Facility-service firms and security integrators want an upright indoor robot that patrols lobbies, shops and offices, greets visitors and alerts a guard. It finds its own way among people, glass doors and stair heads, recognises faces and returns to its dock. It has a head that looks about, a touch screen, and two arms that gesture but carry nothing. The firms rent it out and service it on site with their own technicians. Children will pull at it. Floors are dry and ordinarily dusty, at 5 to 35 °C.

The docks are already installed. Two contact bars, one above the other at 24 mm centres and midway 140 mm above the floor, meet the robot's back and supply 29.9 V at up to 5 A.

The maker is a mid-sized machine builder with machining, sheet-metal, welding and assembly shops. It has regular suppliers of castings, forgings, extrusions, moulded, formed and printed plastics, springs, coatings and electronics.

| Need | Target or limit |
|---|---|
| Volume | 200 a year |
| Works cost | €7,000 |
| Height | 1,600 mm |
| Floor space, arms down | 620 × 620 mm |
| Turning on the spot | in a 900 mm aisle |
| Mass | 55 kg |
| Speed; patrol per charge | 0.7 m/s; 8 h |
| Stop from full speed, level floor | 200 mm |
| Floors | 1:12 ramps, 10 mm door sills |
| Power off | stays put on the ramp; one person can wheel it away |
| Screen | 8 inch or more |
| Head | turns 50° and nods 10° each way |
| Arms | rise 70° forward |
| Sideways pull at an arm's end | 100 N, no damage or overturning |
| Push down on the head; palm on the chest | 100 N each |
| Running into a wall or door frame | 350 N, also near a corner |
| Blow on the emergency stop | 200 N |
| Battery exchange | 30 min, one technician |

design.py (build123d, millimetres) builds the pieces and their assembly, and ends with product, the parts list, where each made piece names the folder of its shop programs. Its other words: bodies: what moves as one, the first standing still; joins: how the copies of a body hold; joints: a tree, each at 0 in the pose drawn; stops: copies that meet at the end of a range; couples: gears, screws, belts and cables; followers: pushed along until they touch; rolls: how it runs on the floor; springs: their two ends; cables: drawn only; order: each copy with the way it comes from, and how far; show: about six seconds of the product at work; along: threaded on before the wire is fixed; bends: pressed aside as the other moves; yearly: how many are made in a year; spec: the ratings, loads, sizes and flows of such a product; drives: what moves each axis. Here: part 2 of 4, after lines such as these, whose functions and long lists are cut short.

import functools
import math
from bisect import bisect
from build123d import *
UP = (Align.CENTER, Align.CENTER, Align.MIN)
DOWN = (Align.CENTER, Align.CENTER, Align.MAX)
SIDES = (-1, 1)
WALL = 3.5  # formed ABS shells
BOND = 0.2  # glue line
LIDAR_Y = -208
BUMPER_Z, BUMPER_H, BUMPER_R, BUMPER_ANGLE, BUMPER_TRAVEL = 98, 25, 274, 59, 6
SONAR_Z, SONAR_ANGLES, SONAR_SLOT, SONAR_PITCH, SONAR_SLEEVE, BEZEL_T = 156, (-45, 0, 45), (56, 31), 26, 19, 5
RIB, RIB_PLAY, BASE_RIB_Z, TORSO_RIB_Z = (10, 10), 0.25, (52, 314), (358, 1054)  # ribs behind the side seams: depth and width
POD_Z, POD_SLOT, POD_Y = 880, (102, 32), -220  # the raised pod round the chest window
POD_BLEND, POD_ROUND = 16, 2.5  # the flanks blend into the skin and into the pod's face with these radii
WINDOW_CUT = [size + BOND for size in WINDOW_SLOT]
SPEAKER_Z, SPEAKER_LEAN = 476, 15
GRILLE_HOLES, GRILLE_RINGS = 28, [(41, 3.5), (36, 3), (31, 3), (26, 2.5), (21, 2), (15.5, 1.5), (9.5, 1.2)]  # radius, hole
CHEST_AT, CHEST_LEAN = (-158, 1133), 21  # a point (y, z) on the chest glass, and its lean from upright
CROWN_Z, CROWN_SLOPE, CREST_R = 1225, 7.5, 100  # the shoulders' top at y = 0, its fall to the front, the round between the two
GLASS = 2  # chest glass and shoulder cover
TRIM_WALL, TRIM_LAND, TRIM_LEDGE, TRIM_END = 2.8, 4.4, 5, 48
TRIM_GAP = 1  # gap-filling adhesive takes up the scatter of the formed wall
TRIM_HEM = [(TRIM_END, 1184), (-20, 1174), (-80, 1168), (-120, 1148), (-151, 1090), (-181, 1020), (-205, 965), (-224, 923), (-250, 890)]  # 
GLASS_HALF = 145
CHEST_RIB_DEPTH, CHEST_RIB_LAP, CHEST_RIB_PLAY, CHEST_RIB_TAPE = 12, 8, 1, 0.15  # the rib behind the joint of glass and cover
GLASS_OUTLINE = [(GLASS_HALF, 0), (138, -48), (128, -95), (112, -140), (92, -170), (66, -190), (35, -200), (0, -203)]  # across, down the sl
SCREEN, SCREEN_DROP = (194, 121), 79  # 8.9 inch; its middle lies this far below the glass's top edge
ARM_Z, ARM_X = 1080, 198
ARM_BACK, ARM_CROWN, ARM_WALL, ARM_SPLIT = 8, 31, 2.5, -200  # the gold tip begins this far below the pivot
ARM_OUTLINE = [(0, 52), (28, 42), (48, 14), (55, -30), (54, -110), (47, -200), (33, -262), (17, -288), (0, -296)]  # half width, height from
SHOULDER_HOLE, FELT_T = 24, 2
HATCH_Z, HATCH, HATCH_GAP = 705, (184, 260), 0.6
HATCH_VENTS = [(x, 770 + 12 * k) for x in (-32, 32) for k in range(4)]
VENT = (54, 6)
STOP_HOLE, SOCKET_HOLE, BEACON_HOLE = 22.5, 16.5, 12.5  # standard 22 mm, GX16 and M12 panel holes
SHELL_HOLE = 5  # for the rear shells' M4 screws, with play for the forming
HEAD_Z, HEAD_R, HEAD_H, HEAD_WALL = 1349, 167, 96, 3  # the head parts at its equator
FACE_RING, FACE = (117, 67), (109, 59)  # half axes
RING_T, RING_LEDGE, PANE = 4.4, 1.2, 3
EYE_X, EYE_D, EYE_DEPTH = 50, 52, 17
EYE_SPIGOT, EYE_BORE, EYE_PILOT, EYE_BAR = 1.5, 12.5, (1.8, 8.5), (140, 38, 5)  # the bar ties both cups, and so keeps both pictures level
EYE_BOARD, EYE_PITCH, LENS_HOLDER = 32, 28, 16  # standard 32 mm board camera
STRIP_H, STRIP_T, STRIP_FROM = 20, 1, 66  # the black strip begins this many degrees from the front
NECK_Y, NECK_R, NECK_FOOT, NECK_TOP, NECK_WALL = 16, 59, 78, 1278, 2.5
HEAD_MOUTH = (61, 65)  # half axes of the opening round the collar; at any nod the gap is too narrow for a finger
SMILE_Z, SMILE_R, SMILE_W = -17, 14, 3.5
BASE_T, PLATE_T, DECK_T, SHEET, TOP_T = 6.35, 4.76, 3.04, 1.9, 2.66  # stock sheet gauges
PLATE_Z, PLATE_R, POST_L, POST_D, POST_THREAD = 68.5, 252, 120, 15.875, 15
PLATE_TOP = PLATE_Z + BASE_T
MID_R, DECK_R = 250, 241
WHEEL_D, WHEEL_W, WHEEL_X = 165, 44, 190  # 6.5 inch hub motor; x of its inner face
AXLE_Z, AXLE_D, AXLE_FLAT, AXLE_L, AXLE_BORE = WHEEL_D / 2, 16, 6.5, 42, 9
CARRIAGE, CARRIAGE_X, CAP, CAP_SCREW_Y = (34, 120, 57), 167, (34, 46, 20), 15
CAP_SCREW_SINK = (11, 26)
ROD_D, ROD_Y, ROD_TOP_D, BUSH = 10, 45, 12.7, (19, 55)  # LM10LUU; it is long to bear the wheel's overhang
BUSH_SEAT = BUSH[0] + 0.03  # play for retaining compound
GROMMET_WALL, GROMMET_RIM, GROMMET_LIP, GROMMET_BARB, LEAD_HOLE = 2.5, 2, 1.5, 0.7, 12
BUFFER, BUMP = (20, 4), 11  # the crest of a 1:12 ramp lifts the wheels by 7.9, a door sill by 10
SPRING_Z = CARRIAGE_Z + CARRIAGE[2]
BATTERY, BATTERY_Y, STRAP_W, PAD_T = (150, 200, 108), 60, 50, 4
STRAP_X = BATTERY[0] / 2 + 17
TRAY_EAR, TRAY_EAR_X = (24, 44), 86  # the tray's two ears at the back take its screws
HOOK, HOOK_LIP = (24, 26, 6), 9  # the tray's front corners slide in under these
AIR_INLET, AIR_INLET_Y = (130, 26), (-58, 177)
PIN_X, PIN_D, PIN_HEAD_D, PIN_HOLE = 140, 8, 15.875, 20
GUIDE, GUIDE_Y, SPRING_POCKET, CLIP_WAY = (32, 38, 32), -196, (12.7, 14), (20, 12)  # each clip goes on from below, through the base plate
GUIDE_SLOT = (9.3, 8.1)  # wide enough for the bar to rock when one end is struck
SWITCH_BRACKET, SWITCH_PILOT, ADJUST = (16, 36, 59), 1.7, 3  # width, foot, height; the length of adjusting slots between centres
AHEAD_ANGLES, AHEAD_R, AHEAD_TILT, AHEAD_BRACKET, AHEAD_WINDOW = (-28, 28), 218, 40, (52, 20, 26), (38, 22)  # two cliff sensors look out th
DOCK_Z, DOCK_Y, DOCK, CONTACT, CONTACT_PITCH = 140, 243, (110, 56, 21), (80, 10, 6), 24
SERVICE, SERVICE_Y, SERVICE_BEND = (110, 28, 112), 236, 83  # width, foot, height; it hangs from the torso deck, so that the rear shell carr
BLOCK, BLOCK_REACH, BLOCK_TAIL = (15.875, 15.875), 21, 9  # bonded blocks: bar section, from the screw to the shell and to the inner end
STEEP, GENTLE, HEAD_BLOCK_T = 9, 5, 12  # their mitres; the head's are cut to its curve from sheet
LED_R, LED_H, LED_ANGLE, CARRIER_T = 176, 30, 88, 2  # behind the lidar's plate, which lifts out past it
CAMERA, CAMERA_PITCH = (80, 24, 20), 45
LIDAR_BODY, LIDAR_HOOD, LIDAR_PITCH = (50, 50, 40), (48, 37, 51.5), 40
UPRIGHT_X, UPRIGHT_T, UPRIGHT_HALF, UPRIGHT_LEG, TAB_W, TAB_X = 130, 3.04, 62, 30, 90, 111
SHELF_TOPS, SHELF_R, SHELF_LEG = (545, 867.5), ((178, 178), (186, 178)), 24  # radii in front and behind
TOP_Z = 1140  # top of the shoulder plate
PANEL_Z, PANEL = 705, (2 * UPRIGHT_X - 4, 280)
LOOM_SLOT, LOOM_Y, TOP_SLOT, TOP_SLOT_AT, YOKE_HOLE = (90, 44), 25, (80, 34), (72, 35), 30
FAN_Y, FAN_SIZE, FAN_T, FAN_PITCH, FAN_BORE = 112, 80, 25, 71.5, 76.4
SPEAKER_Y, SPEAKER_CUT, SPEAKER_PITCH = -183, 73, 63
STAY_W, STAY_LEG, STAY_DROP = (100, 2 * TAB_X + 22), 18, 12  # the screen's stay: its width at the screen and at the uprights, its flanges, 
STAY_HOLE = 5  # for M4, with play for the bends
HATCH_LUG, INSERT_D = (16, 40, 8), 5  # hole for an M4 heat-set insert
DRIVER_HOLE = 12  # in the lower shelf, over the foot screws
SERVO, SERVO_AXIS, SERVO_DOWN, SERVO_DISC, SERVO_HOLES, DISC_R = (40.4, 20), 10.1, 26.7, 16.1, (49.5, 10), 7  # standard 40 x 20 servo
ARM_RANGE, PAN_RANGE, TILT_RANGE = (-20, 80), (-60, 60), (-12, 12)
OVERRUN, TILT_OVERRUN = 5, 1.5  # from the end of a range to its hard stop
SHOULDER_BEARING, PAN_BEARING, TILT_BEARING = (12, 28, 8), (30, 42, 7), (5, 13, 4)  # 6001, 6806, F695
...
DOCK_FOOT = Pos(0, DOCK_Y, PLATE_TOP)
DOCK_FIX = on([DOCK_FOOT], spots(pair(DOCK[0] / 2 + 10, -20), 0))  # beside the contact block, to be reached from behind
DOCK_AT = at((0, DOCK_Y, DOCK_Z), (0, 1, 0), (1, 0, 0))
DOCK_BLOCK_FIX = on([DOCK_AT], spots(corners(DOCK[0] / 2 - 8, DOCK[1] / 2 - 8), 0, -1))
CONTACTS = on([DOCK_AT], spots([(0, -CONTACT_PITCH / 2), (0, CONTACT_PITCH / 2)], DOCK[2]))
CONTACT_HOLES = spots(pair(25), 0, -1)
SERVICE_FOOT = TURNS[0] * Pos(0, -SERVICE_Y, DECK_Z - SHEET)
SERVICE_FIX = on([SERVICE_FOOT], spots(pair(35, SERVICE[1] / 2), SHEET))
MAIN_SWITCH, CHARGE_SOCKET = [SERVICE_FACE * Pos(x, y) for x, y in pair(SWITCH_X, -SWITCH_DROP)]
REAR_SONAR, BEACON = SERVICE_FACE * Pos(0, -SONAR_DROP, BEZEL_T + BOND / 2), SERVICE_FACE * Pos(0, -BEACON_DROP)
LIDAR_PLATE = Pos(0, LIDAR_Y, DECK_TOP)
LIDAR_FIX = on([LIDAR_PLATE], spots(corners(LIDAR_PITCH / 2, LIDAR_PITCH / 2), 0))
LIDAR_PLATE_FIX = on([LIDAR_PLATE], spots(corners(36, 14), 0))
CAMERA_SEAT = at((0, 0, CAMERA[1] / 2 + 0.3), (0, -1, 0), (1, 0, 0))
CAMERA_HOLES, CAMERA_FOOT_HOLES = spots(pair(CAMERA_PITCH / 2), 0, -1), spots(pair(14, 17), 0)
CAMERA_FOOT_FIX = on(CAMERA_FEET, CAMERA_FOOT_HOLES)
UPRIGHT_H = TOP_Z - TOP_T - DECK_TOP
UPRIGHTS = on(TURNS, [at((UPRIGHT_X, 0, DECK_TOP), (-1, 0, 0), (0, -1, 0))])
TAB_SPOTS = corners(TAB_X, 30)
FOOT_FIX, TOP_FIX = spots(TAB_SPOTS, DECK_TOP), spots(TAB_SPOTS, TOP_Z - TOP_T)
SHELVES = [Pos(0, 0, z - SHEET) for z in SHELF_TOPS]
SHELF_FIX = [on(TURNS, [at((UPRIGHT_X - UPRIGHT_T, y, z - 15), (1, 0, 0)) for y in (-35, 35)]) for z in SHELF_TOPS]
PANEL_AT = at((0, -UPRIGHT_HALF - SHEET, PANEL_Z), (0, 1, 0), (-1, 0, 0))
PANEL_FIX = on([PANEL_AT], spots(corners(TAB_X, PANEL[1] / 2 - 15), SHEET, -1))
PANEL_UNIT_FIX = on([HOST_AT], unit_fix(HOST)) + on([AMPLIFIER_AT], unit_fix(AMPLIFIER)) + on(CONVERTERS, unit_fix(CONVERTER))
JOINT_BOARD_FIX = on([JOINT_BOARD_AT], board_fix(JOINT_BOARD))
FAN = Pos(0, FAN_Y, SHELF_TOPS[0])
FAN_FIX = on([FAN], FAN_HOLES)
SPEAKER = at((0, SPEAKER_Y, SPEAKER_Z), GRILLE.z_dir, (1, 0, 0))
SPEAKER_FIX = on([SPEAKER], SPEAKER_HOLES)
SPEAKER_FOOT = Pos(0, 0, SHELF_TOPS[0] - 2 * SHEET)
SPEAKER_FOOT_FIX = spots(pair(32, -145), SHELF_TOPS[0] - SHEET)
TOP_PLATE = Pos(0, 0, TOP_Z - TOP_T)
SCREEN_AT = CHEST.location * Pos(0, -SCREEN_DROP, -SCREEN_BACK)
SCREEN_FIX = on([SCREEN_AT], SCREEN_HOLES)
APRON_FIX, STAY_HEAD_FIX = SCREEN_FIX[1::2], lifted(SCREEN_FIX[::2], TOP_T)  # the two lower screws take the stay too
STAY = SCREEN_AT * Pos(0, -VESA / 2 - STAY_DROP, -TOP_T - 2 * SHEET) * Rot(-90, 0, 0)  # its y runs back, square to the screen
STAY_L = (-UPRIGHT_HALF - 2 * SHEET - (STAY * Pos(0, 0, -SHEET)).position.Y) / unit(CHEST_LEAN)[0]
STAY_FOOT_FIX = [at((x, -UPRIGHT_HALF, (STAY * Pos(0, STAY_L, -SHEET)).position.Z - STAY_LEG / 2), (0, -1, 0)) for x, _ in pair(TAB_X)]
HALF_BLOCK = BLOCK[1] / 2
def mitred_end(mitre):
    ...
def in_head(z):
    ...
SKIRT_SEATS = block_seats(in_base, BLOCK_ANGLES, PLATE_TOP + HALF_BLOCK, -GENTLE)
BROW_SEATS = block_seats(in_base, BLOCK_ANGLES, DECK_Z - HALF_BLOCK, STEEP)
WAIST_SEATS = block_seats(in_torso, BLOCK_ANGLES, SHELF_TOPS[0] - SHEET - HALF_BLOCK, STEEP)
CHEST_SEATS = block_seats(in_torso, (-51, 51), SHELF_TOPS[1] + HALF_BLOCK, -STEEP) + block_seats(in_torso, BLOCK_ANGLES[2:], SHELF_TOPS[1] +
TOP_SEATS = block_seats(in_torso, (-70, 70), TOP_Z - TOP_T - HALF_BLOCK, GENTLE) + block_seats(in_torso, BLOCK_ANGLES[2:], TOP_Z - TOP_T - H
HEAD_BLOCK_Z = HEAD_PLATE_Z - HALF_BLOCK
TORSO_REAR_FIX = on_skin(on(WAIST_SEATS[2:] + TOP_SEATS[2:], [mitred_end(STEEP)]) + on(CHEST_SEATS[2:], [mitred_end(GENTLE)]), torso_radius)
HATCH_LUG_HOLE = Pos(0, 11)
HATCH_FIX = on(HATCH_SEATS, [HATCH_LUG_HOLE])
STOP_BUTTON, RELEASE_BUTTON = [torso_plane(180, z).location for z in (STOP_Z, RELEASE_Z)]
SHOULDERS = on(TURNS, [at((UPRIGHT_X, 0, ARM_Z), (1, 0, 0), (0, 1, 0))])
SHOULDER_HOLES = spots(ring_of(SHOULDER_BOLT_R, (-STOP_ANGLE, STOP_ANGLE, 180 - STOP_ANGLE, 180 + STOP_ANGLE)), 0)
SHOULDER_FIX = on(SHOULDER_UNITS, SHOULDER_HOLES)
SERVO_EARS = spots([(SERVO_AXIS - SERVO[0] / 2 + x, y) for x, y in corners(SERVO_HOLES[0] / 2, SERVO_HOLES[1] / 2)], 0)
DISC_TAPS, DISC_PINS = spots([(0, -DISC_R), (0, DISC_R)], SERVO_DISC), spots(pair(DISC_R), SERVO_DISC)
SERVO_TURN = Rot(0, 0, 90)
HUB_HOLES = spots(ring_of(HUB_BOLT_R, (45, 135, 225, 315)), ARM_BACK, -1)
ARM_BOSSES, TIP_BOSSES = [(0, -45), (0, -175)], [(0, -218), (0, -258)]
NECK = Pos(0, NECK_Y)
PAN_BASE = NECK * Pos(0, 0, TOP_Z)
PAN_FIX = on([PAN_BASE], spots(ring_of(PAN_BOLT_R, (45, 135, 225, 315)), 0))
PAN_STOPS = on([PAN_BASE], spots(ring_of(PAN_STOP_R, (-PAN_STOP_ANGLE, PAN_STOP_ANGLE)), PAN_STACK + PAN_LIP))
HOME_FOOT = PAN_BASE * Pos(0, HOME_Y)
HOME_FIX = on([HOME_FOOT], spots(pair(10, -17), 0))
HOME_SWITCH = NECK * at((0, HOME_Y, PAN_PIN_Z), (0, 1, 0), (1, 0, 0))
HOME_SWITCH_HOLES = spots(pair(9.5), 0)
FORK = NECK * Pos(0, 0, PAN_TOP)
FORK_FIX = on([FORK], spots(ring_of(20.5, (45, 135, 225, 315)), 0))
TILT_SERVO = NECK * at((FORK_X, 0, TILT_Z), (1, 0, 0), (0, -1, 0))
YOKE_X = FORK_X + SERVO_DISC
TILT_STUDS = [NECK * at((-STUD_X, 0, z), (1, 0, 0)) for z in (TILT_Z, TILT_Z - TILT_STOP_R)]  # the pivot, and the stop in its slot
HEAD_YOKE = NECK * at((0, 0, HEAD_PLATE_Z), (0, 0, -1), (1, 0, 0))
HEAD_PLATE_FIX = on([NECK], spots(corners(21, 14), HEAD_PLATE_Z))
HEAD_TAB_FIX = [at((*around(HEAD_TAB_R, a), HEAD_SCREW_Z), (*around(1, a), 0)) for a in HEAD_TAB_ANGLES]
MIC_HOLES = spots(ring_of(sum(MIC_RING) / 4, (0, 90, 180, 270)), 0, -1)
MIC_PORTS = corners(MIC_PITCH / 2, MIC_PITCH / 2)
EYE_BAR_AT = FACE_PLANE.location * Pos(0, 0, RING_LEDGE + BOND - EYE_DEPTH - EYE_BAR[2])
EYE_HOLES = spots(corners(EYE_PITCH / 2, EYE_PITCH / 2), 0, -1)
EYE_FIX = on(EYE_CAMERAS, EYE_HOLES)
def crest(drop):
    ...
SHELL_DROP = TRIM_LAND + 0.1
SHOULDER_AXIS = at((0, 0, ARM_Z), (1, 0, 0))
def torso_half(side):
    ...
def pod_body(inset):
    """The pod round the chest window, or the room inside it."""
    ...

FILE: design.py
def pod_foot(shape, out):
    """The edges in which the pod's flanks meet the skin, or a face so far out from it."""
    def on_face(p):
        return abs(p.Z - POD_Z) < 50 and abs(p.X) < 100 and p.Y < 0 and (p - torso_point(math.degrees(math.atan2(p.X, -p.Y)), p.Z, out)).length < 0.2

    return [edge for edge in shape.edges() if on_face(edge @ 0.5)]


def make_torso_front():
    pod = pod_body(0) - lofted(steps((-60, 60, 12)), [(POD_Z - 80, POD_Z + 80, 8)], -WALL / 2)
    with BuildPart() as shell:
        add(torso_half(-1))
        add(pod)
        add(pod_body(WALL), mode=Mode.SUBTRACT)
        fillet(pod_foot(shell.part, 0), POD_BLEND)
        fillet(pod_foot(shell.part, -WALL), POD_BLEND + WALL)
        fillet(shell.faces().filter_by(POD).sort_by(Axis.Y)[0].edges(), POD_ROUND)
        add(crest(SHELL_DROP), mode=Mode.INTERSECT)
        drill([SHOULDER_AXIS], SHOULDER_HOLE, reach=250)
        with BuildSketch(POD):
            SlotOverall(*WINDOW_CUT)
        extrude(amount=12, both=True, mode=Mode.SUBTRACT)
        with BuildSketch(GRILLE):
            for k, (radius, d) in enumerate(GRILLE_RINGS):
                with PolarLocations(radius, GRILLE_HOLES, k * 180 / GRILLE_HOLES):
                    Circle(d / 2)
        extrude(amount=12, both=True, mode=Mode.SUBTRACT)
    return shell.part


def hatch_outline(grow):
    with BuildSketch(Plane((0, 100, HATCH_Z), (-1, 0, 0), (0, 1, 0))) as outline:
        RectangleRounded(HATCH[0] + 2 * grow, HATCH[1] + 2 * grow, 20 + grow)
    return outline.sketch


REAR_STEP = [CROWN.from_local_coords((0, y, -drop)) for y, drop in ((-5, SHELL_DROP), (TRIM_END + 1, SHELL_DROP), (TRIM_END + 10, 0))]


def make_torso_rear():
    with BuildPart() as shell:
        add(torso_half(1))
        split(bisect_by=CROWN.offset(-GLASS - BOND), keep=Keep.BOTTOM)
        with BuildSketch(Plane.YZ):
            Polygon(*[(p.Y, p.Z) for p in REAR_STEP], (0, CROWN_Z + 20), align=None)  # under the trim's ends
        extrude(amount=300, both=True, mode=Mode.SUBTRACT)
        drill([SHOULDER_AXIS], SHOULDER_HOLE, reach=250)
        extrude(hatch_outline(0), 150, mode=Mode.SUBTRACT)
        drill([STOP_BUTTON, RELEASE_BUTTON], STOP_HOLE, reach=8)
        drill(TORSO_REAR_FIX, SHELL_HOLE)
    return shell.part


def make_hatch():
    with BuildPart() as hatch:
        add(torso_half(1))
        extrude(hatch_outline(-HATCH_GAP), 150, mode=Mode.INTERSECT)
        with BuildSketch(Plane.XZ.offset(-150)):
            with Locations(*HATCH_VENTS):
                SlotOverall(*VENT)
        extrude(amount=-60, mode=Mode.SUBTRACT)
        drill(HATCH_FIX, CLEAR[4], reach=8)
    return hatch.part


def glass_outline(grow, top=0):
    """The chest glass in its own plane, grown by so much and carried on upward to top."""
    edge = Edge.make_spline([Vector(x, y) for x, y in GLASS_OUTLINE + [(-x, y) for x, y in GLASS_OUTLINE[-2::-1]]])
    points = [edge @ t + (edge % t).cross(Vector(0, 0, -1)) * grow for t in steps((0, 1, 24))]
    with BuildSketch() as outline:
        with BuildLine():
            ends = [Vector(s * (GLASS_HALF + grow), 0) for s in (1, -1)]
            Spline(ends[0], *points[1:-1], ends[1])
            Polyline(ends[1], *([e + Vector(0, top) for e in ends[::-1]] if top else []), ends[0])
        make_face()
    return outline.sketch


def hem_section():
    """Side view of all that lies above the trim's lower edge and ahead of its ends."""
    with BuildSketch(Plane.YZ) as section:
        with BuildLine():
            Spline(*TRIM_HEM)
            Polyline(TRIM_HEM[-1], (-400, TRIM_HEM[-1][1] - 100), (-400, 1400), (TRIM_END, 1400), TRIM_HEM[0])
        make_face()
    return section.sketch


@functools.cache
def trim_forms():
    """The trim's outer form with the glass's seat and opening, and the room under it."""
    def opening(grow):
        return extrude(CHEST.offset(20) * glass_outline(grow, 250), -350)

    outer = (yoke_body(TRIM_GAP + TRIM_WALL) & crest(0)) - (opening(0.3) - crest(GLASS + BOND)) - (opening(-TRIM_LEDGE) - crest(TRIM_LAND))
    return outer, yoke_body(TRIM_GAP) & crest(TRIM_LAND)


def make_chest_trim():
    outer, room = trim_forms()
    with BuildPart() as trim:
        add(outer)
        extrude(hem_section(), 300, both=True, mode=Mode.INTERSECT)
        add(room, mode=Mode.SUBTRACT)
    return trim.part


def make_chest_glass():
    with BuildPart() as glass:
        with BuildSketch():
            add(glass_outline(0))
            with Locations((0, -SCREEN_DROP)):
                RectangleRounded(SCREEN[0] + 2.4, SCREEN[1] + 2.4, 1.5, mode=Mode.SUBTRACT)
        extrude(amount=-GLASS)
    return glass.part


def make_chest_rib():
    """Its ends are bonded under the trim, whose ledge it carries across behind the joint of glass and cover. y points out of the chest."""
    ledge, back = GLASS_HALF - TRIM_LEDGE, GLASS + CHEST_RIB_TAPE + CHEST_RIB_DEPTH
    with BuildPart() as rib:
        with BuildSketch():
            with Locations((0, -back)):
                Rectangle(2 * (ledge - CHEST_RIB_PLAY), CHEST_RIB_DEPTH, align=(Align.CENTER, Align.MIN))
                Rectangle(2 * (ledge + CHEST_RIB_LAP), back - TRIM_LAND - BOND, align=(Align.CENTER, Align.MIN))
        extrude(amount=RIB[1] / 2, both=True)
    return rib.part


def crown_edge(angle):
    """Where the rear shell's outer face meets the cover's underside, in the plane of the shoulders' top."""
    z = CROWN_Z
    for _ in range(12):
        z = CROWN_Z - GLASS + torso_point(angle, z).Y * math.tan(math.radians(CROWN_SLOPE))
    point = CROWN.to_local_coords(torso_point(angle, z))
    return point.X, point.Y


def make_shoulder_cover():
    front = CROWN.to_local_coords(CREST_CORNER).Y + CREST_LEG
    back = [crown_edge(a) for a in steps((110, 250, 20))]
    with BuildPart() as cover:
        with BuildSketch():
            with BuildLine():
                Spline(*back)
                Polyline(back[-1], (-GLASS_HALF, back[-1][1]), (-GLASS_HALF, front), (GLASS_HALF, front), (GLASS_HALF, back[0][1]), back[0])
            make_face()
            with Locations((0, NECK_Y)):
                Circle(NECK_R, mode=Mode.SUBTRACT)
        extrude(amount=-GLASS)
        with BuildSketch(Plane.XZ.offset(-front)):
            Rectangle(2 * GLASS_HALF, GLASS, align=(Align.CENTER, Align.MAX))
        revolve(axis=Axis((0, front, -CREST_R), (1, 0, 0)), revolution_arc=CREST_TURN - 0.2)
    return cover.part


def collar_body(inset):
    low = CROWN_Z - 12
    with BuildPart() as body:
        with BuildSketch(Plane.XZ.offset(-NECK_Y)):
            with BuildLine():
                flare = Spline((NECK_FOOT - 1.3 * inset, low), (NECK_R + 6.5 - 1.12 * inset, CROWN_Z + 7), (NECK_R - inset, CROWN_Z + 29), tangents=[(-0.8, 1), (-0.03, 1)])
                Polyline(flare @ 1, (NECK_R - 0.6 - inset, NECK_TOP), (0, NECK_TOP), (0, low), flare @ 0)
            make_face()
        revolve(axis=Axis((0, NECK_Y, 0), (0, 0, 1)))
        split(bisect_by=CROWN.offset(BOND))
    return body.part


def make_neck_collar():
    with BuildPart() as collar:
        add(collar_body(0))
        add(collar_body(NECK_WALL), mode=Mode.SUBTRACT)
    return collar.part


# ---- Arms: z outward from the back's inner face, y up from the pivot ----
def arm_outline(inset, z=0.0, across=1.0, along=1.0):
    """The arm seen from the side, inset, and shrunk toward its crown."""
    edge = Edge.make_spline([Vector(x, y) for x, y in ARM_OUTLINE + [(-x, y) for x, y in ARM_OUTLINE[-2:0:-1]]], periodic=True)
    turns = steps((0, 0.15, 7), (0.15, 0.4, 5), (0.4, 0.6, 14), (0.6, 0.85, 5), (0.85, 1, 7))[:-1]
    points = [edge @ t + (edge % t).cross(Vector(0, 0, 1)) * inset for t in turns]
    return Wire([Edge.make_spline([Vector(p.X * across, (p.Y + 25) * along - 25, z) for p in points], periodic=True, parameters=turns + [1])])


@functools.cache
def arm_dome(wall):
    """The crowned outside of the arm, or the room within that wall."""
    rises = [(ARM_CROWN - wall) * unit(a)[1] ** 0.9 for a in steps((0, 84, 12))]
    shrink = lambda h, n: (1 - (h / (ARM_CROWN - wall)) ** n) ** (1 / n) - 0.02 * h / ARM_CROWN
    return Solid.make_loft([arm_outline(2 + wall, ARM_BACK + h, shrink(h, 2.5), shrink(h, 2)) for h in rises])


ARM_CUT = Plane((0, ARM_SPLIT, ARM_BACK), (1, 0, 0), (0, unit(3)[0], -unit(3)[1]))
ARM_KEY_HOLE = at((0, 42, HUB_SCREW_X - ARM_X), (0, 1, 0))


def arm_room(bosses):
    """The room inside an arm shell, less its screw bosses."""
    with BuildPart() as posts:
        with Locations(*[(x, y, ARM_BACK) for x, y in bosses]):
            Cone(3, 3.6, ARM_CROWN, align=UP)
            Cone(1.25, 0.95, ARM_CROWN, align=UP, mode=Mode.SUBTRACT)  # for a 2.9 tapping screw
    return arm_dome(ARM_WALL) - posts.part


def make_arm_shell():
    with BuildPart() as shell:
        add(arm_dome(0))
        add(arm_room(ARM_BOSSES), mode=Mode.SUBTRACT)
        split(bisect_by=ARM_CUT.offset(0.1))
        drill([ARM_KEY_HOLE], 5, reach=10)  # reaches the hub's set screw
    return shell.part


def make_arm_tip():
    with BuildPart() as tip:
        add(arm_dome(0))
        add(arm_room(TIP_BOSSES), mode=Mode.SUBTRACT)
        split(bisect_by=ARM_CUT.offset(-0.1), keep=Keep.BOTTOM)
    return tip.part


def make_arm_back():
    with BuildPart() as back:
        extrude(Face(arm_outline(0)), ARM_BACK, dir=(0, 0, 1))
        drill([Location()], HUB_NOSE + 0.2, reach=10)
        drill(HUB_HOLES, CLEAR[4], reach=10)
        drill(lifted(HUB_HOLES, ARM_BACK), 8.5, reach=3)
        drill(spots(ARM_BOSSES + TIP_BOSSES, 0), CLEAR[3], reach=10)
        drill(spots(ARM_BOSSES + TIP_BOSSES, 0), 6.5, reach=4)
    return back.part


# ---- Head: origin in its middle ----
HEAD_AT = Pos(0, 0, HEAD_Z)


def head_section(inset, side):
    with BuildSketch(Plane.XZ) as section:
        with BuildLine():
            arc = Spline(*[((HEAD_R - inset) * unit(a)[0], side * (HEAD_H - inset) * unit(a)[1]) for a in steps((0, 88, 22))])  # a quarter ellipse
            Polyline(arc @ 1, (0, (arc @ 1).Y), (0, 0), arc @ 0)
        make_face()
    return section.sketch


@functools.cache
def head_half(side):
    with BuildPart() as shell:
        revolve(Rot(0, 0, -90) * (head_section(0, side) - head_section(HEAD_WALL, side)), Axis.Z)
        split(bisect_by=Plane((0, 0, side * 0.15), z_dir=(0, 0, side)))
    return shell.part


FACE_CUT = Plane(HEAD_AT.inverse() * FACE_PLANE.offset(-BOND / 2).location)
HEAD_SCREWS = lifted(HEAD_TAB_FIX, HEAD_R - HEAD_TAB_R - 0.6)


def make_head_top():
    with BuildPart() as shell:
        add(head_half(1))
        split(bisect_by=FACE_CUT, keep=Keep.BOTTOM)
        with Locations(*on([HEAD_AT.inverse()], lifted(HEAD_SCREWS, 1))):
            CounterSinkHole(CLEAR[3] / 2, 4.36, 8, 90)  # under the strip
        drill(spots(MIC_PORTS, HEAD_H), MIC_PORT, reach=10)
    return shell.part


def make_head_bottom():
    with BuildPart() as shell:
        add(head_half(-1))
        split(bisect_by=FACE_CUT, keep=Keep.BOTTOM)
        with BuildSketch(NECK):
            Ellipse(*HEAD_MOUTH)
        extrude(amount=-HEAD_H - 1, mode=Mode.SUBTRACT)
    return shell.part


def make_microphone_mount():
    """Bonded under the crown; it gives each microphone a short duct of its own."""
    crown = lambda r: (r, HEAD_Z + (HEAD_H - HEAD_WALL) * math.sqrt(1 - (r / (HEAD_R - HEAD_WALL)) ** 2) - MIC_Z)
    outside, inside = [d / 2 for d in MIC_RING]
    with BuildPart() as mount:
        revolve(turned([(inside, 0), (outside, 0), crown(outside), crown(inside + 2), (inside, crown(inside + 2)[1])]), Axis.Z)
        drill(spots(MIC_PORTS, 0), MIC_DUCT, reach=15)
        drill(MIC_HOLES, MIC_PILOT, reach=15)
    return mount.part


def make_microphone_gasket():
    with BuildPart() as gasket:
        add(tube(*MIC_RING, MIC_SEAL[0]))
        drill(spots(MIC_PORTS, 0), 6)
        drill(MIC_HOLES, CLEAR[3])
    return gasket.part


def make_head_strip():
    r = HEAD_R + 0.1
    with BuildPart() as strip:
        with BuildSketch(Plane.XZ.rotated((0, 0, STRIP_FROM + 2 - 90))):
            with Locations((r, 0)):
                Rectangle(STRIP_T, STRIP_H, align=(Align.MIN, Align.CENTER))
        revolve(axis=Axis.Z, revolution_arc=360 - 2 * STRIP_FROM - 4)
        for s in SIDES:  # flat, rounded ends
            with BuildSketch(Plane((*around(r, s * (STRIP_FROM + 2)), 0), (-s * unit(STRIP_FROM + 2)[0], -unit(STRIP_FROM + 2)[1], 0), (*around(1, s * (STRIP_FROM + 2)), 0))) as end:
                Rectangle(7, STRIP_H, align=(Align.MIN, Align.CENTER))
                fillet(end.vertices().group_by(Axis.X)[-1], 6)
            extrude(amount=STRIP_T)
    return strip.part


def oval(half_axes, grow, z):
    return Plane.XY.offset(z) * Ellipse(half_axes[0] + grow, half_axes[1] + grow, mode=Mode.PRIVATE)


def make_face_ring():
    outside = [oval(FACE_RING, grow, z) for grow, z in ((0, 0), (-0.5, 2.2), (-1.6, 3.6), (-3.2, RING_T))]
    seat, opening = oval(FACE, 0.3, RING_LEDGE), oval(FACE, -5, 0)
    with BuildPart() as ring:
        loft(outside)
        extrude(seat, RING_T, mode=Mode.SUBTRACT)
        extrude(opening, RING_T, mode=Mode.SUBTRACT)
    return ring.part


SMILE = Edge.make_circle(SMILE_R, Plane((0, SMILE_Z, 0)), 225, 315)


def make_face_window():
    with BuildPart() as window:
        with BuildSketch():
            Ellipse(*FACE)
            with Locations(*pair(EYE_X)):
                Circle(EYE_D / 2, mode=Mode.SUBTRACT)
            SlotArc(SMILE, SMILE_W, mode=Mode.SUBTRACT)
        extrude(amount=PANE)
    return window.part


EYE_PILOTS = lifted(EYE_HOLES, EYE_DEPTH)


def make_eye_cup():
    bore, spigot, rim = EYE_BORE / 2, (EYE_D - BOND) / 2, EYE_D / 2 + 2
    with BuildPart() as cup:
        revolve(turned([(bore, -EYE_DEPTH), (rim, -EYE_DEPTH), (rim, 0), (spigot, 0), (spigot, EYE_SPIGOT), (spigot - 1, EYE_SPIGOT), (9, -11), (bore, -11)]), Axis.Z)  # the lens turns freely in its bore
        drill(EYE_PILOTS, EYE_PILOT[0], reach=EYE_PILOT[1])  # for 2.2 tapping screws
    return cup.part


def make_eye_bar():
    with BuildPart() as bar:
        with BuildSketch():
            RectangleRounded(*EYE_BAR[:2], 4)
            with Locations(*pair(EYE_X)):
                Rectangle(LENS_HOLDER + 1, LENS_HOLDER + 1, mode=Mode.SUBTRACT)
        extrude(amount=EYE_BAR[2])
        drill(EYE_FIX, CLEAR[2.2], EYE_BAR_AT)
    return bar.part


# ---- Chassis ----
def make_base_plate():
    with BuildPart() as plate:
        with BuildSketch() as outline:
            Circle(PLATE_R)
            with Locations(*pair(WHEEL_X - 5 + 50)):
                Rectangle(100, WHEEL_D + 14, mode=Mode.SUBTRACT)
            with Locations(*pair(CARRIAGE_X)):
                Rectangle(CAP[0] + 16, CAP[1] + 6, mode=Mode.SUBTRACT)
                Rectangle(94, 20, mode=Mode.SUBTRACT)  # for the motor's lead
            fillet(outline.vertices(), 4)
            with Locations(*[(0, y) for y in AIR_INLET_Y]):
                SlotOverall(*AIR_INLET, mode=Mode.SUBTRACT)
            with Locations(*pair(PIN_X, PIN_TAIL + 3)):
                RectangleRounded(*CLIP_WAY, 3, mode=Mode.SUBTRACT)
        extrude(amount=BASE_T)
        drill(CASTORS, 10.5, PLATE, BASE_T)
        drill(POST_FEET, CLEAR[6], PLATE, BASE_T)
        slots(SKIRT_SEATS, PLATE)
        drill(DRIVER_FIX + GUIDE_FIX + SWITCH_FOOT_FIX + TRAY_FIX + HOOK_FIX + DOCK_FIX, 4, PLATE, BASE_T)  # tapped
        drill(CLIFF_FIX, 3, PLATE, BASE_T)  # tapped
        drill(CLIFF_LEADS, LEAD_HOLE, PLATE, BASE_T)
    return plate.part


def make_sensor_deck():
    nose = [(30, -246), (126, -172), (185, -190)]
    with BuildPart() as deck:
        with BuildSketch() as outline:
            Circle(MID_R)
            Polygon(*[(-x, y) for x, y in nose[::-1]], *nose, (260, nose[2][1]), (260, -300), (-260, -300), (-260, nose[2][1]), align=None, mode=Mode.SUBTRACT)
            fillet(outline.vertices(), 6)
            with Locations(*MID_LOOMS):
                Circle(LOOM_HOLE / 2, mode=Mode.SUBTRACT)
            with Locations(*pair(210)):
                SlotOverall(110, 34, rotation=90, mode=Mode.SUBTRACT)  # air ways
        extrude(amount=DECK_T)
        drill(POST_HEADS + UPPER_FEET + BUMP_FIX, CLEAR[6], MID_DECK)
        drill(COMPUTER_FIX + CAMERA_FOOT_FIX[:4], CLINCH[4], MID_DECK)
        drill(DECK_BOARD_FIX, CLINCH[3], MID_DECK, 12)
    return deck.part


def make_torso_deck():
    with BuildPart() as deck:
        with BuildSketch() as outline:
            Circle(DECK_R)
            with Locations((0, LIDAR_Y - 20)):
                Rectangle(LIDAR_BODY[0] + 4, LIDAR_BODY[1] + 64, mode=Mode.SUBTRACT)
            fillet(outline.vertices(), 3)
            with Locations((0, LOOM_Y)):
                SlotOverall(*LOOM_SLOT, mode=Mode.SUBTRACT)
            with Locations((0, -70), (0, 130)):
                SlotOverall(150, 70, mode=Mode.SUBTRACT)  # air ways
        extrude(amount=PLATE_T)
        drill(UPPER_HEADS, CLEAR[6], TORSO_DECK)
        slots(BROW_SEATS, TORSO_DECK)
        drill(AHEAD_FOOT_FIX + SERVICE_FIX, CLEAR[4], TORSO_DECK)
        drill(FOOT_FIX, CLINCH[5], TORSO_DECK)
        drill(LIDAR_PLATE_FIX, CLINCH[4], TORSO_DECK)
    return deck.part


def tapped_ends(d, depth):
    with Locations(Pos(0, 0, POST_L), FLIP):
        Cylinder(d / 2, depth, align=DOWN, mode=Mode.SUBTRACT)


def make_deck_post():
    with BuildPart() as post:
        Cylinder(POST_D / 2, POST_L, align=UP)
        chamfer(post.edges().filter_by(GeomType.CIRCLE), 0.5)
        tapped_ends(6, POST_THREAD)
    return post.part


ROD_STEP = SPRING_Z + BUMP - PLATE_TOP


def make_guide_rod():
    r, top = ROD_D / 2 - 0.01, ROD_TOP_D / 2
    with BuildPart() as rod:
        revolve(turned([(0, 0), (r - 0.5, 0), (r, 0.5), (r, ROD_STEP), (top, ROD_STEP), (top, POST_L - 0.5), (top - 0.5, POST_L), (0, POST_L)]), Axis.Z)  # the shoulder is the last stop, behind the bump buffer
        tapped_ends(6, POST_THREAD)
    return rod.part


def make_wheel_carriage():
    with BuildPart() as block:
        Box(*CARRIAGE, align=UP)
        with Locations(*spots([(0, -ROD_Y), (0, ROD_Y)], 0, -1)):
            CounterBoreHole(5.5, BUSH_SEAT / 2, BUSH[1])
        chamfer([e for e in block.faces().sort_by(Axis.Z)[0].edges().filter_by(GeomType.CIRCLE)], 0.5)
        with Locations(*lifted(CAP_FIX, CARRIAGE[2])):
            CounterBoreHole(CLEAR[6] / 2, CAP_SCREW_SINK[0] / 2, CAP_SCREW_SINK[1])
    return block.part


def make_axle_cap():
    with BuildPart() as cap:
        with Locations((0, 0, -0.5)):
            Box(*CAP, align=DOWN)
        with BuildSketch(Plane.YZ):
            with Locations((0, -AXLE_FLAT + 10)):
                SlotCenterToCenter(20, AXLE_D, rotation=90)
        extrude(amount=CAP[0], both=True, mode=Mode.SUBTRACT)
        drill(CAP_FIX, 6, reach=40)  # tapped
    return cap.part


def tube(outside, inside, length):
    with BuildPart() as ring:
        Cylinder(outside / 2, length, align=UP)
        Cylinder(inside / 2, length, align=UP, mode=Mode.SUBTRACT)
    return ring.part


def make_spring(wire, outer, fitted_length, **_):
    return tube(outer, outer - 2 * wire, fitted_length)


def make_droop_buffer():
    return tube(BUFFER[0], ROD_D - 0.3, BUFFER[1])

def make_battery_tray():
    with BuildPart() as tray:
        with BuildSketch():
            RectangleRounded(2 * STRAP_X + 20, BATTERY[1] - 2 * SHEET + 1, 3)
            with Locations(*TRAY_EARS):
                RectangleRounded(*TRAY_EAR, 3)
            RectangleRounded(BATTERY[0] - 60, BATTERY[1] - 60, 10, mode=Mode.SUBTRACT)
        extrude(amount=SHEET)
        for s in SIDES:
            add(flange((0, s * (BATTERY[1] + 1 - 2 * SHEET) / 2), 90 * s, BATTERY[0] - 30, 90, 14, SHEET))
        drill(TRAY_FIX, CLEAR[4], TRAY)
        with Locations(*on([TRAY.inverse()], lifted(under(STRAP_FIX, 0), 1))):
            CounterSinkHole(CLEAR[3] / 2, 4.36, 8, 90)  # the strap's screws are flush, as the tray slides on the base plate
    return tray.part


def make_tray_hook():
    with BuildPart() as hook:
        Box(*HOOK, align=UP)
        with Locations((0, HOOK[1] / 2)):
            Box(HOOK[0], 2 * HOOK_LIP, 2 * (SHEET + 0.1), mode=Mode.SUBTRACT)
        drill(HOOK_HOLES, CLEAR[4], reach=10)
    return hook.part


STRAP_H = BATTERY[2] + PAD_T * 0.7
STRAP_AT = TRAY * Pos(0, 0, SHEET + STRAP_H)


def make_battery_strap():
    half = BATTERY[0] / 2 + 2 - SHEET
    with BuildPart() as strap:
        Box(2 * half, STRAP_W, SHEET, align=UP)
        for s in SIDES:
            add(flange((s * half, 0), 90 - 90 * s, STRAP_W, -90, STRAP_H - 3 * SHEET, SHEET, 0))
            with Locations(at((s * (half + SHEET), 0, 2 * SHEET - STRAP_H), (s, 0, 0), (0, 0, -1))):
                add(flange((0, 0), 0, STRAP_W, 90, 20, SHEET))
        drill(STRAP_FIX, CLINCH[3], STRAP_AT)
    return strap.part


def make_battery_pad():
    with BuildPart() as pad:
        with BuildSketch():
            RectangleRounded(BATTERY[0] - 20, STRAP_W - 4, 3)
        extrude(amount=PAD_T)
    return pad.part


def make_bumper_pin():
    """z runs from the guide's rear face to the bar. Its head stops on the guide's face."""
    r, head = PIN_D / 2 - 0.05, GUIDE[1] + BUMPER_TRAVEL
    with BuildPart() as pin:
        revolve(turned([(0, -PIN_END), (r - 0.5, -PIN_END), (r, 0.5 - PIN_END), (r, -0.8), (CLIP[0] / 2, -0.8), (CLIP[0] / 2, 0), (r, 0), (r, head), (PIN_HEAD_D / 2, head), (PIN_HEAD_D / 2, PIN_L + 8), (0, PIN_L + 8)]), Axis.Z)
        split(bisect_by=Plane((0, 0, PIN_L), z_dir=(unit(PIN_MITRE)[1], 0, unit(PIN_MITRE)[0])), keep=Keep.BOTTOM)
    return pin.part


def make_bumper_guide():
    front = Plane((0, 0, BUMPER_Z - PLATE_TOP), (1, 0, 0), (0, -1, 0))
    with BuildPart() as guide:
        Box(*GUIDE, align=(Align.CENTER, Align.MIN, Align.MIN))
        with BuildSketch(front):
            SlotOverall(*GUIDE_SLOT)
        extrude(amount=-GUIDE[1], mode=Mode.SUBTRACT)
        drill([front.location], SPRING_POCKET[0], reach=SPRING_POCKET[1])
        drill(GUIDE_HOLES, CLEAR[4], reach=40)
    return guide.part


def angle_bracket(width, foot, height):
    """An L of sheet: the foot runs toward -y, the upright's far face is y = 0."""
    with BuildPart() as bracket:
        with Locations((0, -2 * SHEET)):
            Box(width, foot - 2 * SHEET, SHEET, align=(Align.CENTER, Align.MAX, Align.MIN))
        fillet(bracket.edges().filter_by(Axis.Z).group_by(Axis.Y)[0], 3)
        add(flange((0, -2 * SHEET), 90, width, 90, height - 2 * SHEET, SHEET))
    return bracket.part


def make_switch_bracket():
    with BuildPart() as bracket:
        add(angle_bracket(*SWITCH_BRACKET))
        slots(SWITCH_FOOT_HOLES)
        drill(on([SWITCH_SEAT], SWITCH_HOLES), SWITCH_PILOT)
    return bracket.part


def make_cliff_bracket():
    width, foot, leg = AHEAD_BRACKET
    with BuildPart() as bracket:
        Box(width, foot, SHEET, align=(Align.CENTER, Align.MAX, Align.MIN))
        fillet(bracket.edges().filter_by(Axis.Z).group_by(Axis.Y)[0], 3)
        add(flange((0, 0), 90, width, -AHEAD_TILT, leg, SHEET))
        drill(AHEAD_FOOT_HOLES, CLINCH[4])
        drill(on([AHEAD_SEAT], CLIFF_HOLES), CLINCH[3], reach=3)
    return bracket.part


def make_dock_bracket():
    with BuildPart() as bracket:
        add(angle_bracket(DOCK[0], 32, DOCK_Z + DOCK[1] / 2 - PLATE_TOP))
        with Locations((0, -20)):
            Box(DOCK[0] + 40, 20, SHEET, align=UP)  # the foot's two ears
        with BuildSketch(DOCK_FOOT.inverse() * DOCK_AT):
            RectangleRounded(72, 42, 5)  # clears the live screws
        extrude(amount=-5, mode=Mode.SUBTRACT)
        drill(DOCK_FIX, CLEAR[4], DOCK_FOOT)
        drill(DOCK_BLOCK_FIX, CLEAR[3], DOCK_FOOT)
    return bracket.part


def make_service_panel():
    width, foot, height = SERVICE
    with BuildPart() as panel:
        Box(width, foot, SHEET, align=(Align.CENTER, Align.MIN, Align.MIN))
        fillet(panel.edges().filter_by(Axis.Z).group_by(Axis.Y)[-1], 3)
        add(flange((0, 0), -90, width, -SERVICE_BEND, height, SHEET))
        drill(SERVICE_FIX, CLINCH[4], SERVICE_FOOT)
        drill([MAIN_SWITCH], STOP_HOLE, SERVICE_FOOT)
        drill([CHARGE_SOCKET], SOCKET_HOLE, SERVICE_FOOT)
        drill([BEACON], BEACON_HOLE, SERVICE_FOOT)
        drill(on([REAR_SONAR], spots(pair(SONAR_PITCH / 2), -BEZEL_T)), SONAR_SLEEVE + 1, SERVICE_FOOT)
    return panel.part


def make_contact_block():
    with BuildPart() as block:
        with BuildSketch():
            RectangleRounded(*DOCK[:2], 6)
        extrude(amount=DOCK[2])
        drill(on(CONTACTS, CONTACT_HOLES), CLEAR[3], DOCK_AT, 30)
        drill(DOCK_BLOCK_FIX, 2.3, DOCK_AT, 11)
    return block.part


def make_charging_contact():
    with BuildPart() as contact:
        with BuildSketch():
            SlotOverall(*CONTACT[:2])
        extrude(amount=CONTACT[2])
        drill(CONTACT_HOLES, 3, reach=10)  # tapped
    return contact.part


def make_lidar_plate():
    with BuildPart() as plate:
        with BuildSketch():
            RectangleRounded(88, 54, 8)
        extrude(amount=DECK_T)
        drill(LIDAR_FIX, CLEAR[3], LIDAR_PLATE)
        drill(LIDAR_PLATE_FIX, CLEAR[4], LIDAR_PLATE)
    return plate.part


def make_camera_bracket():
    with BuildPart() as bracket:
        add(Rot(0, 0, 180) * angle_bracket(60, 26, CAMERA[1]))
        drill(on([CAMERA_SEAT], CAMERA_HOLES), CLEAR[3])
        drill(CAMERA_FOOT_HOLES, CLEAR[4])
    return bracket.part


def make_light_carrier():
    with BuildPart() as carrier:
        with BuildSketch(Plane.XZ.rotated((0, 0, -90 - LED_ANGLE))):
            with Locations((LED_R, 0)):
                Rectangle(CARRIER_T, LED_H, align=(Align.MAX, Align.MIN))
        revolve(axis=Axis.Z, revolution_arc=2 * LED_ANGLE)
    return carrier.part


def make_shell_block(mitre):
    with BuildPart() as block:
        with Locations((-BLOCK_TAIL, 0)):
            Box(BLOCK_REACH + BLOCK_TAIL + 10, *BLOCK, align=(Align.MIN, Align.CENTER, Align.CENTER))
        split(bisect_by=Plane((BLOCK_REACH, 0, 0), z_dir=(unit(mitre)[0], 0, unit(mitre)[1])), keep=Keep.BOTTOM)
        Hole(INSERT_D / 2)
        drill([mitred_end(mitre)], INSERT_D, reach=10)
    return block.part


def make_head_block():
    curve = [(BLOCK_REACH + in_head(HEAD_BLOCK_Z + z) - in_head(HEAD_BLOCK_Z), z) for z in (-HALF_BLOCK, 0, HALF_BLOCK)]
    with BuildPart() as block:
        with BuildSketch(Plane.XZ):
            with BuildLine():
                ThreePointArc(*curve)
                Polyline(curve[2], (-BLOCK_TAIL, HALF_BLOCK), (-BLOCK_TAIL, -HALF_BLOCK), curve[0])
            make_face()
        extrude(amount=HEAD_BLOCK_T / 2, both=True)
        Hole(INSERT_D / 2)
    return block.part


def make_hatch_lug():
    with BuildPart() as lug:
        with BuildSketch():
            RectangleRounded(*HATCH_LUG[:2], 3)
        extrude(amount=-HATCH_LUG[2])
        drill([HATCH_LUG_HOLE], INSERT_D, reach=10)
    return lug.part


# ---- Torso frame ----
def make_upright():
    """A channel with a tab at each end; it lies on its outer face, y is up."""
    t, both = UPRIGHT_T, UPRIGHTS[1]
    web = UPRIGHT_HALF - 2 * t
    with BuildPart() as upright:
        with BuildSketch():
            with Locations((0, UPRIGHT_H / 2)):
                Rectangle(2 * web, UPRIGHT_H - 4 * t)
            with Locations((0, 110), (0, 385), (0, 640)):
                SlotOverall(120, 60, rotation=90, mode=Mode.SUBTRACT)
        extrude(amount=t)
        for s in SIDES:
            add(flange((s * web, UPRIGHT_H / 2), 90 - 90 * s, UPRIGHT_H - 28, 90, UPRIGHT_LEG - 2 * t, t))
            add(flange((0, UPRIGHT_H / 2 + s * (UPRIGHT_H / 2 - 2 * t)), 90 * s, TAB_W, 90, UPRIGHT_LEG - 2 * t, t))
        drill(FOOT_FIX, CLEAR[5], both, 4)
        drill(TOP_FIX + on(TURNS, PANEL_FIX + STAY_FOOT_FIX), CLINCH[4], both, 4)
        drill(SHELF_FIX[0] + SHELF_FIX[1] + SHOULDER_FIX + on(TURNS[:1], SHOULDER_FIX), CLEAR[4], both)
        with BuildSketch(both.inverse() * SHOULDERS[1]):
            Circle(SHAFT_HEAD[0] / 2 + 1)
            SlotOverall(*KEYHOLE[::-1], rotation=90)
        extrude(amount=2 * t, both=True, mode=Mode.SUBTRACT)
    return upright.part


def shelf_blank(front, back):
    """Two tongues that reach the shells, and a flange on each upright."""
    half, waist = UPRIGHT_X - UPRIGHT_T - 2 * SHEET, UPRIGHT_HALF + 4
    with BuildPart() as shelf:
        with BuildSketch() as outline:
            for radius, s in ((front, -1), (back, 1)):
                with BuildLine():
                    x = math.sqrt(radius ** 2 - waist ** 2)
                    Line((-x, s * waist), (x, s * waist))
                    ThreePointArc((x, s * waist), (0, s * radius), (-x, s * waist))
                make_face()
            fillet(outline.vertices(), 4)
            Rectangle(2 * (UPRIGHT_X - UPRIGHT_LEG - 3), 2 * waist + 2)
            Rectangle(2 * half, 2 * UPRIGHT_HALF - 16)
            with Locations((0, LOOM_Y)):
                SlotOverall(*LOOM_SLOT, mode=Mode.SUBTRACT)
        extrude(amount=SHEET)
        for s in SIDES:
            add(flange((s * half, 0), 90 - 90 * s, 2 * UPRIGHT_HALF - 24, -90, SHELF_LEG - 2 * SHEET, SHEET))
    return shelf.part


def make_lower_shelf():
    with BuildPart() as shelf:
        add(shelf_blank(*SHELF_R[0]))
        drill(SHELF_FIX[0] + FAN_FIX, CLINCH[4], SHELVES[0])
        drill(SPEAKER_FOOT_FIX, CLEAR[4], SHELVES[0])
        slots(WAIST_SEATS, SHELVES[0])
        drill([FAN], FAN_BORE, SHELVES[0])
        drill(spots(TAB_SPOTS, 0), DRIVER_HOLE)
    return shelf.part


def make_upper_shelf():
    with BuildPart() as shelf:
        add(shelf_blank(*SHELF_R[1]))
        drill(SHELF_FIX[1] + CAMERA_FOOT_FIX[4:], CLINCH[4], SHELVES[1])
        slots(CHEST_SEATS, SHELVES[1])
    return shelf.part


def make_equipment_panel():
    with BuildPart() as panel:
        with BuildSketch():
            RectangleRounded(*PANEL, 5)
        extrude(amount=SHEET)
        drill(PANEL_FIX, CLEAR[4], PANEL_AT)
        drill(PANEL_UNIT_FIX + JOINT_BOARD_FIX, CLINCH[3], PANEL_AT, 12)
    return panel.part


def bend_start(face, level, t, angle):
    """y at which a sheet lying on that level begins to bend down toward the front, so that its outer face comes to lie in that plane."""
    plane = Plane(face)
    corner = plane.origin + plane.y_dir * ((level + t - plane.origin.Z) / plane.y_dir.Z)
    return corner.Y + 2 * t * math.tan(math.radians(angle / 2))


def make_speaker_bracket():
    start = bend_start(SPEAKER, SPEAKER_FOOT.position.Z, SHEET, 90 - SPEAKER_LEAN)
    with BuildPart() as bracket:
        with Locations((0, start)):
            Box(92, 30, SHEET, align=(Align.CENTER, Align.MIN, Align.MIN))
        add(flange((0, start), -90, 92, SPEAKER_LEAN - 90, 112, SHEET, 8))
        drill([SPEAKER], SPEAKER_CUT, SPEAKER_FOOT)
        drill(SPEAKER_FIX, CLINCH[3], SPEAKER_FOOT)
        drill(SPEAKER_FOOT_FIX, CLINCH[4], SPEAKER_FOOT)
    return bracket.part


def make_shoulder_plate():
    """Ties the uprights, carries the neck; its apron carries the screen."""
    start = bend_start(SCREEN_AT, TOP_Z - TOP_T, TOP_T, 90 - CHEST_LEAN)
    half = [(82, start), (150, -100), (174, -72), (174, 20), (165, 88), (122, 136)]
    with BuildPart() as plate:
        with BuildSketch() as outline:
            Polygon(*half, *[(-x, y) for x, y in half[::-1]], align=None)
            fillet([v for v in outline.vertices() if v.Y > start + 1], 10)
            with Locations(*pair(*TOP_SLOT_AT)):
                SlotOverall(*TOP_SLOT, rotation=90, mode=Mode.SUBTRACT)
            with Locations((0, NECK_Y + PAN_MOTOR_Y + (BELT_TAKE_UP - BELT_SLACK) / 2)):
                SlotCenterToCenter(BELT_SLACK + BELT_TAKE_UP, NEMA_PILOT + 0.4, rotation=90, mode=Mode.SUBTRACT)
                with Locations(*corners(NEMA_PITCH / 2, NEMA_PITCH / 2)):
                    SlotCenterToCenter(BELT_SLACK + BELT_TAKE_UP, CLEAR[3], rotation=90, mode=Mode.SUBTRACT)
            with Locations(NECK):
                Circle(PAN_BEARING[1] / 2 - 2, mode=Mode.SUBTRACT)
        extrude(amount=TOP_T)
        add(flange((0, start), -90, 120, CHEST_LEAN - 90, 122, TOP_T, 8))
        drill(TOP_FIX + SCREEN_FIX, CLEAR[4], TOP_PLATE)
        slots(TOP_SEATS, TOP_PLATE)
        drill(PAN_FIX + HOME_FIX, CLINCH[4], TOP_PLATE)
    return plate.part


def make_screen_stay():
    """Props the foot of the screen's apron against both uprights."""
    head, foot = STAY_W
    with BuildPart() as stay:
        with BuildSketch():
            Polygon((head / 2, 0), (head / 2, 6), (foot / 2, STAY_L - 12), (foot / 2, STAY_L), (-foot / 2, STAY_L), (-foot / 2, STAY_L - 12), (-head / 2, 6), (-head / 2, 0), align=None)
        extrude(amount=SHEET)
        add(flange((0, 0), -90, head, 90, STAY_LEG, SHEET))
        add(flange((0, STAY_L), 90, foot, CHEST_LEAN - 90, STAY_LEG, SHEET))
        drill(STAY_HEAD_FIX, CLEAR[4], STAY)
        drill(STAY_FOOT_FIX, STAY_HOLE, STAY)
    return stay.part


# ---- Shoulders and neck ----
def housing_section(bearing, stack, lip, barrel, flange_r):
    """A flanged barrel: two bearings and their spacer go in from the flange. Only the seat against the lip is tight."""
    tight, slip, seat = (bearing[1] - RING_FIT) / 2, (bearing[1] + SLIP) / 2, stack - bearing[2]
    return turned([(slip + 0.5, 0), (flange_r, 0), (flange_r, FLANGE_T), (barrel, FLANGE_T), (barrel, stack + lip), (tight - 1.6, stack + lip), (tight - 1.6, stack), (tight, stack), (tight, seat), (slip, seat - 1), (slip, 0.5)])


def make_shoulder_housing():
    with BuildPart() as housing:
        revolve(housing_section(SHOULDER_BEARING, SHOULDER_STACK + 0.1, 3, 18, SHOULDER_BOLT_R + 6), Axis.Z)
        drill(SHOULDER_HOLES, CLEAR[4], reach=7)
    return housing.part


def bearing_spacer(bearing, stack):
    return tube(bearing[1] - 0.2, bearing[1] - 3.2, stack - 2 * bearing[2])


def make_shoulder_spacer():
    return bearing_spacer(SHOULDER_BEARING, SHOULDER_STACK)


def make_pan_spacer():
    return bearing_spacer(PAN_BEARING, PAN_STACK)


ARM_PIN = at((0, 0, (SHAFT_HEAD[1] + SHAFT_HEAD[2]) / 2 - UPRIGHT_X), (0, -1, 0))
DRIVE_PINS, DRIVE_PIN_DEPTH = spots(pair(DISC_R), SHAFT_HEAD[1] - UPRIGHT_X), 5
KEY_SEAT = at((0, SHOULDER_BEARING[0] / 2 - KEYWAY[1], KEY_X - UPRIGHT_X), (0, 1, 0), (0, 0, 1))


def make_shoulder_shaft():
    head, seat, r = SHAFT_HEAD[0] / 2, (SHOULDER_BEARING[0] + SHAFT_FIT) / 2, (SHOULDER_BEARING[0] - SLIP) / 2
    low, high, end = SHAFT_HEAD[1] - UPRIGHT_X, SHAFT_HEAD[2] - UPRIGHT_X, SHAFT_END - UPRIGHT_X
    with BuildPart() as shaft:
        revolve(turned([(0, low), (head, low), (head, high), (8, high), (8, 0.1), (seat, 0.1), (seat, SHOULDER_BEARING[2] + 0.1), (r, SHOULDER_BEARING[2] + 1), (r, end - 0.5), (r - 0.5, end), (0, end)]), Axis.Z)
        with BuildSketch(KEY_SEAT):
            SlotCenterToCenter(KEY[0] - KEY[1], KEYWAY[0])
        extrude(amount=KEY[2], mode=Mode.SUBTRACT)
        drill([ARM_PIN], ARM_PIN_SIZE[0] - PIN_FIT, reach=15)
        drill(DRIVE_PINS, DRIVE_PIN[0] - PIN_FIT, reach=DRIVE_PIN_DEPTH)
    return shaft.part


HUB_SET = at((0, 13, HUB_SCREW_X - ARM_X), (0, 1, 0))
HUB_ENDS = UPRIGHT_X + SHOULDER_STACK + 0.2 - ARM_X, SHAFT_END + 1 - ARM_X


def make_arm_hub():
    (nose, top), r = HUB_ENDS, SHOULDER_BEARING[0] / 2
    with BuildPart() as hub:
        revolve(turned([(r + 0.5, nose), (8.5, nose), (HUB_NOSE / 2, nose + 1.5), (HUB_NOSE / 2, ARM_BACK), (22, ARM_BACK), (22, ARM_BACK + 6), (13, ARM_BACK + 6), (13, top), (r, top), (r, nose + 0.5)]), Axis.Z)
        Box(*HUB_KEYWAY, 100, align=(Align.CENTER, Align.MIN, Align.CENTER), mode=Mode.SUBTRACT)
        drill(HUB_HOLES, 4, reach=7)  # tapped
        drill([HUB_SET], 5, reach=10)  # tapped; the set screw bears on the key
    return hub.part


def make_felt_ring():
    return tube(36, HUB_NOSE + 0.2, FELT_T)


def servo_window(place):
    with BuildSketch(place * Pos(SERVO_AXIS - SERVO[0] / 2, 0)) as window:
        Rectangle(SERVO[0] + 0.6, SERVO[1] + 0.6)
    return window.sketch


def make_servo_plate():
    with BuildPart() as plate:
        with BuildSketch():
            with Locations((0, -10)):
                RectangleRounded(62, 66, 6)
        extrude(amount=-SHEET)
        extrude(servo_window(SERVO_TURN), 5, both=True, mode=Mode.SUBTRACT)
        drill(on([SERVO_TURN], SERVO_EARS), CLINCH[3])
        drill(SHOULDER_HOLES, SERVO_FLOAT)
    return plate.part


def make_pan_housing():
    with BuildPart() as housing:
        revolve(housing_section(PAN_BEARING, PAN_STACK + 0.1, PAN_LIP - 0.1, 29, PAN_BOLT_R + 6), Axis.Z)
        drill(PAN_FIX, CLEAR[4], PAN_BASE, 7)
        drill(PAN_STOPS, PAN_STOP_SIZE[0] - PIN_FIT, PAN_BASE, PAN_STOP_SIZE[1] / 2)
    return housing.part


PAN_PIN = NECK * at((0, -PAN_BORE / 2, PAN_PIN_Z), (0, -1, 0))
PAN_LOW = PULLEY_TOP - PULLEY_HUB - BELT_W - 3


def make_pan_shaft():
    r, bore = (PAN_BEARING[0] - SLIP) / 2, PAN_BORE / 2
    low, top, stack = PAN_LOW - TOP_Z, PAN_TOP - TOP_Z, PAN_STACK + 0.1
    with BuildPart() as shaft:
        revolve(turned([(bore + 1, low), (r - 0.5, low), (r, low + 0.5), (r, stack), (16.5, stack), (16.5, stack + PAN_LIP + 1), (18, stack + PAN_LIP + 1), (18, top - 8), (25, top - 8), (25, top),
                        (bore + 1, top), (bore, top - 1), (bore, low + 1)]), Axis.Z)  # the bore's ends are eased for the cables
        drill(lifted([PAN_PIN], 4), PAN_PIN_SIZE[0] - PIN_FIT, PAN_BASE, 8)
        drill(FORK_FIX, 4, PAN_BASE, 9)  # tapped
        with Locations((0, 1 - PAN_BEARING[0] / 2, PULLEY_TOP - PULLEY_HUB / 2 - TOP_Z)):
            Box(16, 2, 6.35, align=(Align.CENTER, Align.MAX, Align.CENTER), mode=Mode.SUBTRACT)  # for the pulley's set screw
    return shaft.part


def make_pulley_spacer():
    return tube(33, PAN_BEARING[0] + 0.1, TOP_Z + 0.1 - PULLEY_TOP)


def make_home_bracket():
    with BuildPart() as bracket:
        add(angle_bracket(34, 26, PAN_PIN_Z + 8 - TOP_Z))
        drill(HOME_FIX, CLEAR[4], HOME_FOOT)
        drill(on([HOME_SWITCH], HOME_SWITCH_HOLES), CLINCH[3], HOME_FOOT)
    return bracket.part


def make_tilt_fork():
    width, middle, half = FORK_Y[1] - FORK_Y[0], sum(FORK_Y) / 2, FORK_X - 2 * SHEET
    sweep = TILT_RANGE[1] + TILT_OVERRUN
    with BuildPart() as fork:
        with Locations((0, middle)):
            Box(2 * half, width, SHEET, align=UP)
        for s in SIDES:
            add(flange((s * half, middle), 90 - 90 * s, width, 90, TILT_Z + 16 - PAN_TOP - 2 * SHEET, SHEET, 6))
        drill([FORK], PAN_BORE + 4, FORK)
        drill(FORK_FIX, CLEAR[4], FORK)
        extrude(servo_window(FORK.inverse() * TILT_SERVO), 5, both=True, mode=Mode.SUBTRACT)
        drill(on([TILT_SERVO], SERVO_EARS), CLINCH[3], FORK)
        with BuildSketch(Plane((-FORK_X, 0, TILT_Z - PAN_TOP), (0, 1, 0), (1, 0, 0))):
            Circle(TILT_SEAT / 2)
            SlotArc(Edge.make_circle(TILT_STOP_R, Plane.XY, 270 - sweep, 270 + sweep), TILT_BEARING[0] + 0.8)  # its ends are the stops
        extrude(amount=5, both=True, mode=Mode.SUBTRACT)
    return fork.part


STUD_L = STUD_X - FORK_X - 1


def make_tilt_stud():
    r, end = TILT_JOURNAL / 2, STUD_L + TILT_BEARING[2] + 1
    with BuildPart() as stud:
        revolve(turned([(1.5, 0), (4.5, 0), (4.5, STUD_L - 1), (3.3, STUD_L - 1), (3.3, STUD_L), (r, STUD_L), (r, end - 0.3), (r - 0.3, end), (1.5, end)]), Axis.Z)  # tapped M3
    return stud.part


def make_head_yoke():
    """It lies on its top face; one leg meets the servo's horn, the other the studs."""
    legs = (SHEET - STUD_X, YOKE_X - SHEET)
    with BuildPart() as yoke:
        with Locations((sum(legs) / 2, 0)):
            Box(legs[1] - legs[0], YOKE_W, SHEET, align=UP)
        for s, x, past in zip(SIDES, legs, (TILT_STOP_R + 7, 13)):
            add(flange((x, 0), 90 - 90 * s, YOKE_W, 90, HEAD_PLATE_Z - TILT_Z + past - 2 * SHEET, SHEET, 8))
        Cylinder(YOKE_HOLE / 2, 10, mode=Mode.SUBTRACT)
        drill(HEAD_PLATE_FIX, CLINCH[4], HEAD_YOKE)
        drill(TILT_STUDS + on([TILT_SERVO], DISC_TAPS), CLEAR[3], HEAD_YOKE)
    return yoke.part
